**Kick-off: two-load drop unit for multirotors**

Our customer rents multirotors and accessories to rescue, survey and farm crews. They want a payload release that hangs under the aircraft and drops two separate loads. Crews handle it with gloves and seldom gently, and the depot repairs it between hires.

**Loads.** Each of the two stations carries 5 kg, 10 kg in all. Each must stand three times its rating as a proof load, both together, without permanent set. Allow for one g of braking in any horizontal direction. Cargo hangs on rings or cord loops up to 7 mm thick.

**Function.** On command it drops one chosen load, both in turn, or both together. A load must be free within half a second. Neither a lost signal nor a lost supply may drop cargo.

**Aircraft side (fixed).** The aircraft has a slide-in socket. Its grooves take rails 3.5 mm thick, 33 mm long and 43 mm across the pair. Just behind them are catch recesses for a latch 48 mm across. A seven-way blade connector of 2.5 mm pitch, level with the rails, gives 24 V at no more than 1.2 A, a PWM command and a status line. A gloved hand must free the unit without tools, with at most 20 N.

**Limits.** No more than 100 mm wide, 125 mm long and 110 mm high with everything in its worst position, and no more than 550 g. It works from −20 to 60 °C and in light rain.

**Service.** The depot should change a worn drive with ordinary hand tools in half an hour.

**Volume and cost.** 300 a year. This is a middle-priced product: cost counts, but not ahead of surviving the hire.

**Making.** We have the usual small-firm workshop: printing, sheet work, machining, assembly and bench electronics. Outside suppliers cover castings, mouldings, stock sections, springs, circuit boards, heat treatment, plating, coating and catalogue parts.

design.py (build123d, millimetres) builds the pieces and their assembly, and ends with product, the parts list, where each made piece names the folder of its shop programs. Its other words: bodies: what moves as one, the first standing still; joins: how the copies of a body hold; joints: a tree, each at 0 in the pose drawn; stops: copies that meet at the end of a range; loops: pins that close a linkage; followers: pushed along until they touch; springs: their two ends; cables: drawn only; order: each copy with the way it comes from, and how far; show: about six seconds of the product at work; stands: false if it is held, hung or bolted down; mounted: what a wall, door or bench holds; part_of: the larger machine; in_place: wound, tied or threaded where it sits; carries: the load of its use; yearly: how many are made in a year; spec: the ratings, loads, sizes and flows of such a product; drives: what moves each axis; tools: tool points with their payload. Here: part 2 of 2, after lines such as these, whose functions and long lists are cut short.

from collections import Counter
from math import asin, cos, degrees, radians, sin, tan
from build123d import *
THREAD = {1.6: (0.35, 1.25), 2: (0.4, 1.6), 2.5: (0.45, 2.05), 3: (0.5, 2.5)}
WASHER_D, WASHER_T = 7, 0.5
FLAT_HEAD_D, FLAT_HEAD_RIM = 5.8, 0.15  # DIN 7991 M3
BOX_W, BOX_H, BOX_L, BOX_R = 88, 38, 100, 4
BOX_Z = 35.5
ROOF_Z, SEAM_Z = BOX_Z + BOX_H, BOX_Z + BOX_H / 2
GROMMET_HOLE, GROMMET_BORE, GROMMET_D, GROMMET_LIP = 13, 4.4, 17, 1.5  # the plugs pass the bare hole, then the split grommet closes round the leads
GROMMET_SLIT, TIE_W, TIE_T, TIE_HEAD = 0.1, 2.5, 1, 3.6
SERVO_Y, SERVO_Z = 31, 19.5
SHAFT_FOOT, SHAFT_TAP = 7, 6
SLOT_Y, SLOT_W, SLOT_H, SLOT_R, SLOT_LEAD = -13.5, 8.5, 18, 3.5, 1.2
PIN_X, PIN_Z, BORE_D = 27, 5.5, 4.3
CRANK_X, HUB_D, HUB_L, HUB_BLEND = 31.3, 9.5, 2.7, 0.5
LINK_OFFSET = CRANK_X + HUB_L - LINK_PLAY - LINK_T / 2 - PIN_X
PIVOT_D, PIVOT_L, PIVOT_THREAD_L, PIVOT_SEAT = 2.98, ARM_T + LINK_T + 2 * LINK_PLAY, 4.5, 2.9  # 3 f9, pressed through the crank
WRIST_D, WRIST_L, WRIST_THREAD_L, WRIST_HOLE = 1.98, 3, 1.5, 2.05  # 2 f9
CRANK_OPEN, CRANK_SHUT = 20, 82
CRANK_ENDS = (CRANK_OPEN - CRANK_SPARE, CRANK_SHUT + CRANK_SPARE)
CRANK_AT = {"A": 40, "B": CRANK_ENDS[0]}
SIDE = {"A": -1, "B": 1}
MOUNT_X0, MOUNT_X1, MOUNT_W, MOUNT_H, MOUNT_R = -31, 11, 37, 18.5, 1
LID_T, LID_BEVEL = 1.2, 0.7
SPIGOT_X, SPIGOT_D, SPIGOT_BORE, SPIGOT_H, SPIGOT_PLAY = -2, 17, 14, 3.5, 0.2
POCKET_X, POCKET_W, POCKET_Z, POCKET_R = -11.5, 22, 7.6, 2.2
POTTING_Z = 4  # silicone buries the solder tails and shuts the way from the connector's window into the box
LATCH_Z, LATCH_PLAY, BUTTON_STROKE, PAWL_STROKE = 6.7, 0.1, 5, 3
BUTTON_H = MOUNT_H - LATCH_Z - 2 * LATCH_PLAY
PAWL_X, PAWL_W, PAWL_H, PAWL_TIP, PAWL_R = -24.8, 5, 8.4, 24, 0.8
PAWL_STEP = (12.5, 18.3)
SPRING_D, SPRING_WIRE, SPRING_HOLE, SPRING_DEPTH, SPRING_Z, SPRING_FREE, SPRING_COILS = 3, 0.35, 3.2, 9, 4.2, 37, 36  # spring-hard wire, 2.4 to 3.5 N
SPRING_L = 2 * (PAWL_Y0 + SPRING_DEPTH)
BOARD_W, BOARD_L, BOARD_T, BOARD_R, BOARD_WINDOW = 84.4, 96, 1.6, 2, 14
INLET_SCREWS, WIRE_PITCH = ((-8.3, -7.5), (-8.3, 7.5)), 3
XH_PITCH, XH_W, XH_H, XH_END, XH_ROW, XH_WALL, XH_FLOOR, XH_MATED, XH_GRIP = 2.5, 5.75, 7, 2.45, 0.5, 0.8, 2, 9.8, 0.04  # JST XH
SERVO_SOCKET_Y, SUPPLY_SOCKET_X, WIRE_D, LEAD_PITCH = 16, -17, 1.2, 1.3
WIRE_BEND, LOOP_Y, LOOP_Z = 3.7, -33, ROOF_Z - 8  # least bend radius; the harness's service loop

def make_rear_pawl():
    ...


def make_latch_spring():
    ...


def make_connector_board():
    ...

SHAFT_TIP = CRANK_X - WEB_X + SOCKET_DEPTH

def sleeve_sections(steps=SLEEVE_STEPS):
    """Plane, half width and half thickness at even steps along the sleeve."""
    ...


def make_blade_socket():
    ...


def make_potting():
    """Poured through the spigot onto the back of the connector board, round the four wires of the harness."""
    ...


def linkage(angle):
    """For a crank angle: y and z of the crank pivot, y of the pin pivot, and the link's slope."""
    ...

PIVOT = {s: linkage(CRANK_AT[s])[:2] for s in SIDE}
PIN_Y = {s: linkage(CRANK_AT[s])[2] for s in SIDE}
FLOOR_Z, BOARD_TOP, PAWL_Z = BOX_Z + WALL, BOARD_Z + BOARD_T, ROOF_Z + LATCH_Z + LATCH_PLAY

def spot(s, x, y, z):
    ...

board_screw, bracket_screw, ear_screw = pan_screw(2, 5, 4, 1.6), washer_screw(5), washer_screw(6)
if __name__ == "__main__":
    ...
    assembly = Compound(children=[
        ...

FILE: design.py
        Pos(PAWL_X, 0, PAWL_Z) * make_rear_pawl(),  # Rear pawl-1
        Pos(PAWL_X, SPRING_L / 2, PAWL_Z + SPRING_Z) * Rot(90, 0, 0) * make_latch_spring(),  # Latch spring-1
        Pos(0, 0, ROOF_Z + POCKET_Z) * make_connector_board(),  # Connector board-1
        Pos(MOUNT_X1 - 0.2, 0, ROOF_Z + POCKET_Z + BOARD_T) * make_blade_socket(),  # Blade socket-1
        *[Pos(x, y, ROOF_Z + POCKET_Z + BOARD_T) * board_screw for x, y in INLET_SCREWS],  # Board screw
        Pos(0, 0, ROOF_Z) * make_potting(),  # Potting-1
    ])


# ---------------------------------------------------------------- the product

NUMBER = {"A": 1, "B": 2}
UP, DOWN = [0, 0, 1], [0, 0, -1]
PLUG_Z = BOARD_TOP + XH_MATED
SERVO = "standard digital servo 40 x 20, 6 V 2.3 A stall with cut-out after 8 s, 1.62 N m, metal gears 275:1, 25T spline"
BLACK, BRIGHT = "#323235 anodised", "aluminium"
PAYLOAD_KG = 5


def copies(name, count, group=1):
    return [f"{name}-{(group - 1) * count + k + 1}" for k in range(count)]


def put(what, way, travel=20):
    return {"put": what if isinstance(what, list) else [what], "from": way, "travel": travel}


def male(d, start, end):
    return [{"male": True, "d": d, "pitch": THREAD[d][0], "from": [0, 0, start], "to": [0, 0, end]}]


def station_joints(s):
    return [
        {"name": f"servo {s}", "type": "hinge", "on": "frame", "moves": f"crank {s}", "at": spot(s, CRANK_X, SERVO_Y, SERVO_Z), "axis": spot(s, -1, 0, 0),
         "range": [a - CRANK_AT[s] for a in CRANK_ENDS]},
        {"name": f"crank pivot {s}", "type": "hinge", "on": f"crank {s}", "moves": f"link {s}", "at": spot(s, PIN_X + LINK_OFFSET, *PIVOT[s]), "axis": spot(s, -1, 0, 0)},
        {"name": f"pin slide {s}", "type": "slide", "on": "frame", "moves": f"pin {s}", "at": spot(s, PIN_X, 0, PIN_Z), "axis": spot(s, 0, -1, 0),
         "range": [PIN_Y[s] - linkage(a)[2] for a in CRANK_ENDS]},
    ]


def station_steps(s):
    n, outer, inner = NUMBER[s], spot(s, 1, 0, 0), spot(s, -1, 0, 0)
    return [
        {"group": f"linkage {s}", "steps": [
            {"put": [f"Pin-{n}"]}, put(f"Link-{n}", spot(s, 0, 1, 0)), put(f"Pin screw-{n}", inner),
            put(f"Crank-{n}", outer), put(f"Pivot screw-{n}", inner), put(f"Locknut-{n}", outer)]},
        {"group": f"station {s}", "steps": [
            {"put": [f"Bracket-{n}"]}, put(copies("Dowel", 2, n), UP), put(f"Pin bush-{n}", spot(s, 0, 1, 0), 65),
            put(f"@linkage {s}", spot(s, 0, 1, 0), 80),
            # The pin's tip is held flush with the outer cheek, which clocks the crank; the servo comes driven to its shut angle.
            put([f"Servo case-{n}", f"Servo output-{n}"], inner, 30), put(copies("Ear screw", 4, n), inner, 35),
            put(f"Crank screw-{n}", outer), {"put": [f"Sleeve-{n}"], "in_place": "threaded"}]},
    ]


def servo_lead(s):
    """Signal, supply and ground: from the gland through the sleeve, the grommet and the board's window to the plug."""
    wires = []
    for k, colour in zip((-1, 0, 1), ("orange", "red", "brown")):
        way = [(plane.origin - plane.x_dir * k * LEAD_PITCH,) for plane, _, _ in sleeve_sections()]
        way += [((k * LEAD_PITCH, LEAD_PITCH / 2 + WIRE_BEND * (1 - sin(radians(a))), BOX_Z - 1 - WIRE_BEND * cos(radians(a))),) for a in (0, 30, 60, 90)]
        way += [((k * LEAD_PITCH, LEAD_PITCH / 2, z), UP) for z in (FLOOR_Z + GROMMET_LIP + TIE_W / 2, PLUG_Z)]
        way += [((k * 2, SERVO_SOCKET_Y / 2, PLUG_Z + 7.5), (0, 1, 0)), ((k * XH_PITCH, SERVO_SOCKET_Y, PLUG_Z), DOWN)]
        wires.append({"d": WIRE_D, "finish": f"{colour} plastic", "through": [["frame", *[spot(s, *v) for v in stop]] for stop in way]})
    return wires


def harness():
    """24 V, ground, command and status: from the connector board through the spigot to the supply plug, with a loop that lets the roof be laid aside."""
    wires, middle, radius = [], (SPIGOT_X + SUPPLY_SOCKET_X) / 2, (SPIGOT_X - SUPPLY_SOCKET_X) / 2
    for k, colour in zip((1.5, 0.5, -0.5, -1.5), ("red", "black", "white", "yellow")):
        r = radius + k * LEAD_PITCH
        way = [*[([SPIGOT_X, k * WIRE_PITCH, ROOF_Z + z], DOWN) for z in (POCKET_Z, POTTING_Z)], ([middle + r, k * XH_PITCH, ROOF_Z - 2], DOWN),
               *[([middle + r, y, LOOP_Z], [0, -1, 0]) for y in (LOOP_Y / 3, LOOP_Y)], ([middle, LOOP_Y - r, LOOP_Z], [-1, 0, 0]),
               *[([middle - r, y, LOOP_Z], [0, 1, 0]) for y in (LOOP_Y, LOOP_Y / 3)], ([SUPPLY_SOCKET_X, k * XH_PITCH, PLUG_Z], DOWN)]
        wires.append({"d": WIRE_D, "finish": f"{colour} plastic", "through": [["frame", *stop] for stop in way]})
    return wires


def stations(**angles):
    return {f"servo {s}": angle - CRANK_AT[s] for s, angle in angles.items()}


product = {
    "name": "Two-channel drone payload release",
    "yearly": 300,
    "pieces": {
        "Lower shell": {"folder": "lower_shell", "material": "aluminium 6063-T6", "finish": BLACK},
        "Upper shell": {"folder": "upper_shell", "material": "aluminium 6063-T6", "finish": BLACK},
        "End plate": {"folder": "end_plate", "material": "aluminium 5052-H32", "finish": "#2e2e30 paint"},
        "Backing plate": {"folder": "backing_plate", "material": "aluminium 6061-T6", "finish": BRIGHT},
        "Board pad": {"folder": "board_pad", "material": "foam", "finish": "dark grey foam"},
        "Insulating sheet": {"folder": "insulating_sheet", "material": "PET", "finish": "white plastic"},
        "Control board": {"folder": "control_board", "material": "FR4", "finish": "green plastic"},
        "Connector board": {"folder": "connector_board", "material": "FR4", "finish": "green plastic"},
        "Bracket": {"folder": "bracket", "material": "aluminium 6061-T6", "finish": BRIGHT},
        "Crank": {"folder": "crank", "material": "acetal (POM)", "finish": "white plastic"},
        "Link": {"folder": "link", "material": "stainless steel 420", "finish": "stainless steel"},  # 48 HRC, so that its offset bears the servo's stall
        "Pin": {"folder": "pin", "material": "stainless steel 420", "finish": "stainless steel"},  # 32 HRC: 220 MPa if the servo stalls it against the cargo ring
        "Mount body": {"folder": "mount_body", "material": "aluminium 6061-T6", "finish": BLACK},
        "Mount face": {"folder": "mount_face", "material": "aluminium 6061-T6", "finish": BLACK},
        "Mount lid": {"folder": "mount_lid", "material": "aluminium 5052-H32", "finish": BLACK},
        "Button": {"folder": "button", "material": "acetal (POM)", "finish": "black plastic"},
        "Front pawl": {"folder": "front_pawl", "material": "aluminium 7075-T6", "finish": BLACK},
        "Rear pawl": {"folder": "rear_pawl", "material": "aluminium 7075-T6", "finish": BLACK},
        "Latch spring": {"folder": "latch_spring", "material": "stainless steel 304", "finish": "stainless steel"},
        "Servo case": {"bought": SERVO, "finish": "#303136 plastic", "material": "PA6-GF30", "grams": 54},
        "Servo output": {"bought": SERVO, "finish": "brass", "material": "brass C360", "grams": 1.5,
                         "threads": [{"male": False, "d": 3, "pitch": 0.5, "from": [0, 0, SHAFT_TIP], "to": [0, 0, SHAFT_TIP - SHAFT_TAP]}]},
        "Sleeve": {"bought": "braided polyester cable sleeving 6 mm, 56 long", "finish": "black fabric", "material": "fabric", "grams": 0.3},
        "Grommet": {"bought": "split grommet, 13 mm hole, 1.5 mm panel, 4.4 mm bore", "finish": "black rubber", "material": "rubber EPDM", "grams": 0.9},
        "Blade socket": {"bought": "blade connector socket, 7 ways, 2.5 mm pitch, 30 V 5 A", "finish": "white plastic", "material": "PA6", "grams": 1.5},
        "Servo socket": {"bought": "JST B3B-XH-A socket, 3 A", "finish": "white plastic", "material": "PA6", "grams": 0.3},
        "Servo plug": {"bought": "JST XHP-3 plug, 3 A", "finish": "white plastic", "material": "PA6", "grams": 0.3},
        "Supply socket": {"bought": "JST B4B-XH-A socket, 3 A", "finish": "white plastic", "material": "PA6", "grams": 0.4},
        "Supply plug": {"bought": "JST XHP-4 plug, 3 A", "finish": "white plastic", "material": "PA6", "grams": 0.4},
        "End screw": {"bought": "DIN 7991 countersunk screw M3x8", "finish": "blackened steel", "material": "stainless steel 304", "grams": 0.5, "threads": male(3, -1.4, FLAT_HEAD_RIM - 8)},
        "Face screw": {"bought": "DIN 7991 countersunk screw M3x8", "finish": "blackened steel", "material": "stainless steel 304", "grams": 0.5, "threads": male(3, -1.4, FLAT_HEAD_RIM - 8)},
        "Lid screw": {"bought": "DIN 7991 countersunk screw M2x5", "finish": "blackened steel", "material": "stainless steel 304", "grams": 0.14, "threads": male(2, -0.9, -5)},
        "Bracket screw": {"bought": "button head screw M3x5 with captive washer", "finish": "blackened steel", "material": "stainless steel 304", "grams": 0.6, "threads": male(3, 0, WASHER_T - 5)},
        "Ear screw": {"bought": "button head screw M3x6 with captive washer", "finish": "blackened steel", "material": "stainless steel 304", "grams": 0.65, "threads": male(3, 0, WASHER_T - 6)},
        "Mount screw": {"bought": "ISO7380 M3x10", "finish": "blackened steel"},
        "Crank screw": {"bought": "ISO7380 M3x6", "finish": "blackened steel"},
        "Pivot screw": {"bought": "button head shoulder screw, shoulder 3 x 5.5, thread M2.5", "finish": "blackened steel", "material": "stainless steel 304", "grams": 0.6,
                        "threads": male(2.5, -PIVOT_L, -PIVOT_L - PIVOT_THREAD_L)},
        "Pin screw": {"bought": "pan head shoulder screw, shoulder 2 x 3, thread M1.6", "finish": "stainless steel", "material": "stainless steel 304", "grams": 0.16,
                      "threads": male(1.6, -WRIST_L, -WRIST_L - WRIST_THREAD_L)},
        "Board screw": {"bought": "ISO7045 M2x5"},
        "Locknut": {"bought": "ISO10511 M2.5"},
        "Potting": {"bought": "neutral-cure silicone potting compound, self-bonding", "finish": "black rubber", "material": "silicone", "grams": 0.9},
        "Dowel": {"bought": "slotted spring pin 2 x 4, stainless (ISO 8752)", "finish": "stainless steel", "material": "stainless spring steel 301", "grams": 0.08},
        "Pin bush": {"bought": "wrapped bush 4 x 5.5 x 15, bronze lined with PTFE", "finish": "#3a3632 bronze", "material": "phosphor bronze", "grams": 1.3},
        "Cable tie": {"bought": "cable tie 2.5 x 100, cut short", "finish": "black plastic", "material": "PA6", "grams": 0.1},
    },
    "bodies": {
        "frame": ["Lower shell-1"],
        **{f"crank {s}": [f"{name}-{n}" for name in ("Servo output", "Crank", "Crank screw", "Pivot screw", "Locknut")] for s, n in NUMBER.items()},
        **{f"link {s}": [f"Link-{n}"] for s, n in NUMBER.items()},
        **{f"pin {s}": [f"Pin-{n}", f"Pin screw-{n}"] for s, n in NUMBER.items()},
        "button": ["Button-1"], "front pawl": ["Front pawl-1"], "rear pawl": ["Rear pawl-1"],
    },
    # Every screw in a metal thread is set with medium threadlocker, the pivot screws by their locknuts; the threadlocker isn't listed as a join
    "joins": [
        *[[part, f"Bracket-{n}", "press"] for n in (1, 2) for part in (*copies("Dowel", 2, n), f"Pin bush-{n}")],
        *[[f"Pivot screw-{n}", f"Crank-{n}", "press"] for n in (1, 2)],
        *[[f"Board pad-{n}", f"End plate-{n}", "glue"] for n in (1, 2)],
        *[[f"Sleeve-{n}", f"Servo case-{n}", "press"] for n in (1, 2)],  # the braid is threaded on the lead, and its stretched cuff clings to the gland
        *[[f"Servo socket-{n}", "Control board-1", "solder"] for n in (1, 2)],
        # The three plugs hold by their sprung contacts and the housing's detent, and pull out by hand
        *[[f"Servo plug-{n}", f"Servo socket-{n}", "press"] for n in (1, 2)],
        ["Supply socket-1", "Control board-1", "solder"], ["Supply plug-1", "Supply socket-1", "press"],
        ["Blade socket-1", "Connector board-1", "solder"], ["Insulating sheet-1", "Lower shell-1", "glue"], ["Grommet-1", "Lower shell-1", "snap"],
        ["Potting-1", "Mount body-1", "glue"],  # a film of the same silicone beds the spigot in the roof and isn't drawn
    ],
    "joints": [
        *station_joints("A"), *station_joints("B"),
        {"name": "unlatch", "type": "slide", "on": "frame", "moves": "button", "at": [MOUNT_X0, 0, PAWL_Z + BUTTON_H / 2], "axis": [1, 0, 0], "range": [0, BUTTON_STROKE]},
        *[{"name": f"{name} slide", "type": "slide", "on": "frame", "moves": name, "at": [PAWL_X, side * PAWL_STEP[0], PAWL_Z + SPRING_Z], "axis": [0, -side, 0], "range": [0, PAWL_STROKE]}
          for name, side in (("front pawl", -1), ("rear pawl", 1))],
    ],
    "stops": [{"joint": "unlatch", "at": BUTTON_STROKE, "between": ["Button-1", "Mount body-1"]}, {"joint": "unlatch", "at": 0, "between": ["Button-1", "Front pawl-1"]}],
    "loops": [{"between": [f"link {s}", f"pin {s}"], "at": spot(s, PIN_X, PIN_Y[s], PIN_Z), "axis": [1, 0, 0]} for s in SIDE],
    "followers": [{"joint": f"{name.lower()} slide", "between": [f"{name}-1", "Button-1"], "toward": -1} for name in ("Front pawl", "Rear pawl")],
    "springs": [{"copy": "Latch spring-1", "from": ["front pawl", [PAWL_X, -SPRING_L / 2, PAWL_Z + SPRING_Z]], "to": ["rear pawl", [PAWL_X, SPRING_L / 2, PAWL_Z + SPRING_Z]]}],
    "drives": [{"joint": f"servo {s}", "by": [f"Servo case-{n}", f"Servo output-{n}"], "rated": 0.54, "peak": 1.62, "speed": 324, "brake": False} for s, n in NUMBER.items()],
    # The tool point is the spot on each pin that lies in the middle of the slot when it is shut.
    "tools": [{"on": f"Pin-{n}", "at": spot(s, PIN_X, SLOT_Y + PIN_Y[s] - linkage(CRANK_SHUT)[2], PIN_Z), "payload_kg": PAYLOAD_KG} for s, n in NUMBER.items()],
    # Rails:  24 V 1.2 A from the aircraft: blade socket, connector board, harness (red, black), J1, 2 A fuse, polarity and surge diodes.
    #         6 V 5 A from the control board's step-down converter U1: both servos, 2.3 A each at stall, each behind its own fast 2.5 A fuse.
    #         A stalled servo cuts out by itself; a shorted one blows its fuse, and the other station works on.
    #         3.3 V 20 mA from regulator U2: microcontroller U3.
    # Servo A: driver and potentiometer in its case; lead (orange signal, red 6 V, brown ground, 22 AWG) to J2. Servo B: the same to J3.
    # Command: PWM on the harness's white wire to U3; status back on the yellow one.
    # There is no brake, fan or stop button: the aircraft switches the 24 V. Without supply only the servos' gear friction keeps the pins shut.
    # The release modes, and holding shut on loss of signal, are the job of U3's firmware, which isn't part of this design
    "cables": [*servo_lead("A"), *servo_lead("B"), *harness()],
    "order": [
        *station_steps("A"), *station_steps("B"),
        {"group": "pawls", "steps": [{"put": ["Front pawl-1"]}, put("Latch spring-1", [0, 1, 0]), put("Rear pawl-1", [0, 1, 0])]},
        {"group": "inlet", "steps": [{"put": ["Connector board-1"]}, put("Blade socket-1", UP)]},
        {"group": "mount", "steps": [
            {"put": ["Mount body-1"]}, put("@inlet", UP), put(copies("Board screw", 2), UP), {"put": ["Potting-1"], "in_place": "poured"},
            put("@pawls", UP), put("Button-1", UP),
            put("Mount face-1", [1, 0, 0]), put(copies("Face screw", 2), [1, 0, 0]), put("Mount lid-1", UP), put(copies("Lid screw", 4), UP)]},
        {"group": "roof", "steps": [{"put": ["Upper shell-1"]}, put("@mount", UP), put("Backing plate-1", DOWN, 30), put(copies("Mount screw", 4), DOWN, 30)]},
        {"group": "controller", "steps": [{"put": ["Control board-1"]}, put([*copies("Servo socket", 2), "Supply socket-1"], UP)]},
        *[{"group": f"end {n}", "steps": [{"put": [f"End plate-{n}"]}, put(f"Board pad-{n}", [0, -SIDE[s], 0])]} for s, n in NUMBER.items()],
        {"put": ["Lower shell-1"]}, put("Insulating sheet-1", UP, 25), put("@controller", [0, 1, 0], 110),
        # The tied leads go up through the floor while both stations still lie beside the shell.
        put("Cable tie-1", DOWN), put("Grommet-1", DOWN), put("@station A", DOWN), put("@station B", DOWN, 45),
        put(copies("Bracket screw", 6), UP, 30),
        put([*copies("Servo plug", 2), "Supply plug-1"], UP), put("@roof", UP),
        *[step for s, n in NUMBER.items() for step in (put(f"@end {n}", [0, SIDE[s], 0]), put(copies("End screw", 4, n), [0, SIDE[s], 0]))],
    ],
    "show": [
        {"move": stations(A=CRANK_SHUT, B=CRANK_SHUT), "seconds": 1}, {"move": stations(A=CRANK_OPEN), "seconds": 1}, {"move": stations(B=CRANK_OPEN), "seconds": 1},
        {"move": stations(A=CRANK_SHUT, B=CRANK_SHUT), "seconds": 1}, {"move": stations(A=CRANK_OPEN, B=CRANK_OPEN), "seconds": 1},
        {"move": {"unlatch": BUTTON_STROKE}, "seconds": 0.5}, {"move": {"unlatch": 0}, "seconds": 0.5},
    ],
    "carries": [{"on": [f"Pin-{n}"], "newtons": 9.8 * PAYLOAD_KG} for n in (1, 2)],
    "stands": False,
    "mounted": ["Mount body-1"],  # it hangs by the rails in the aircraft's socket, which the pawls catch in
    "part_of": "multirotor drone",
    "spec": {"grams": 450, "volts": 24, "watts": 28.8, "size": [BOX_W, None, ROOF_Z + MOUNT_H + LID_T],
             "work": [{"drive": f"servo {s}", "by": "motor", "out": f"pin slide {s}", "travel": 15, "newtons": 30, "rated": 540} for s in SIDE],
             # Proof load of a station: three times its rating
             "loads": [{"on": f"Bracket-{n}", "newtons": 3 * 9.8 * PAYLOAD_KG, "way": DOWN, "at": spot(s, PIN_X, SLOT_Y + SLOT_W / 2, PIN_Z)} for s, n in NUMBER.items()]},
}
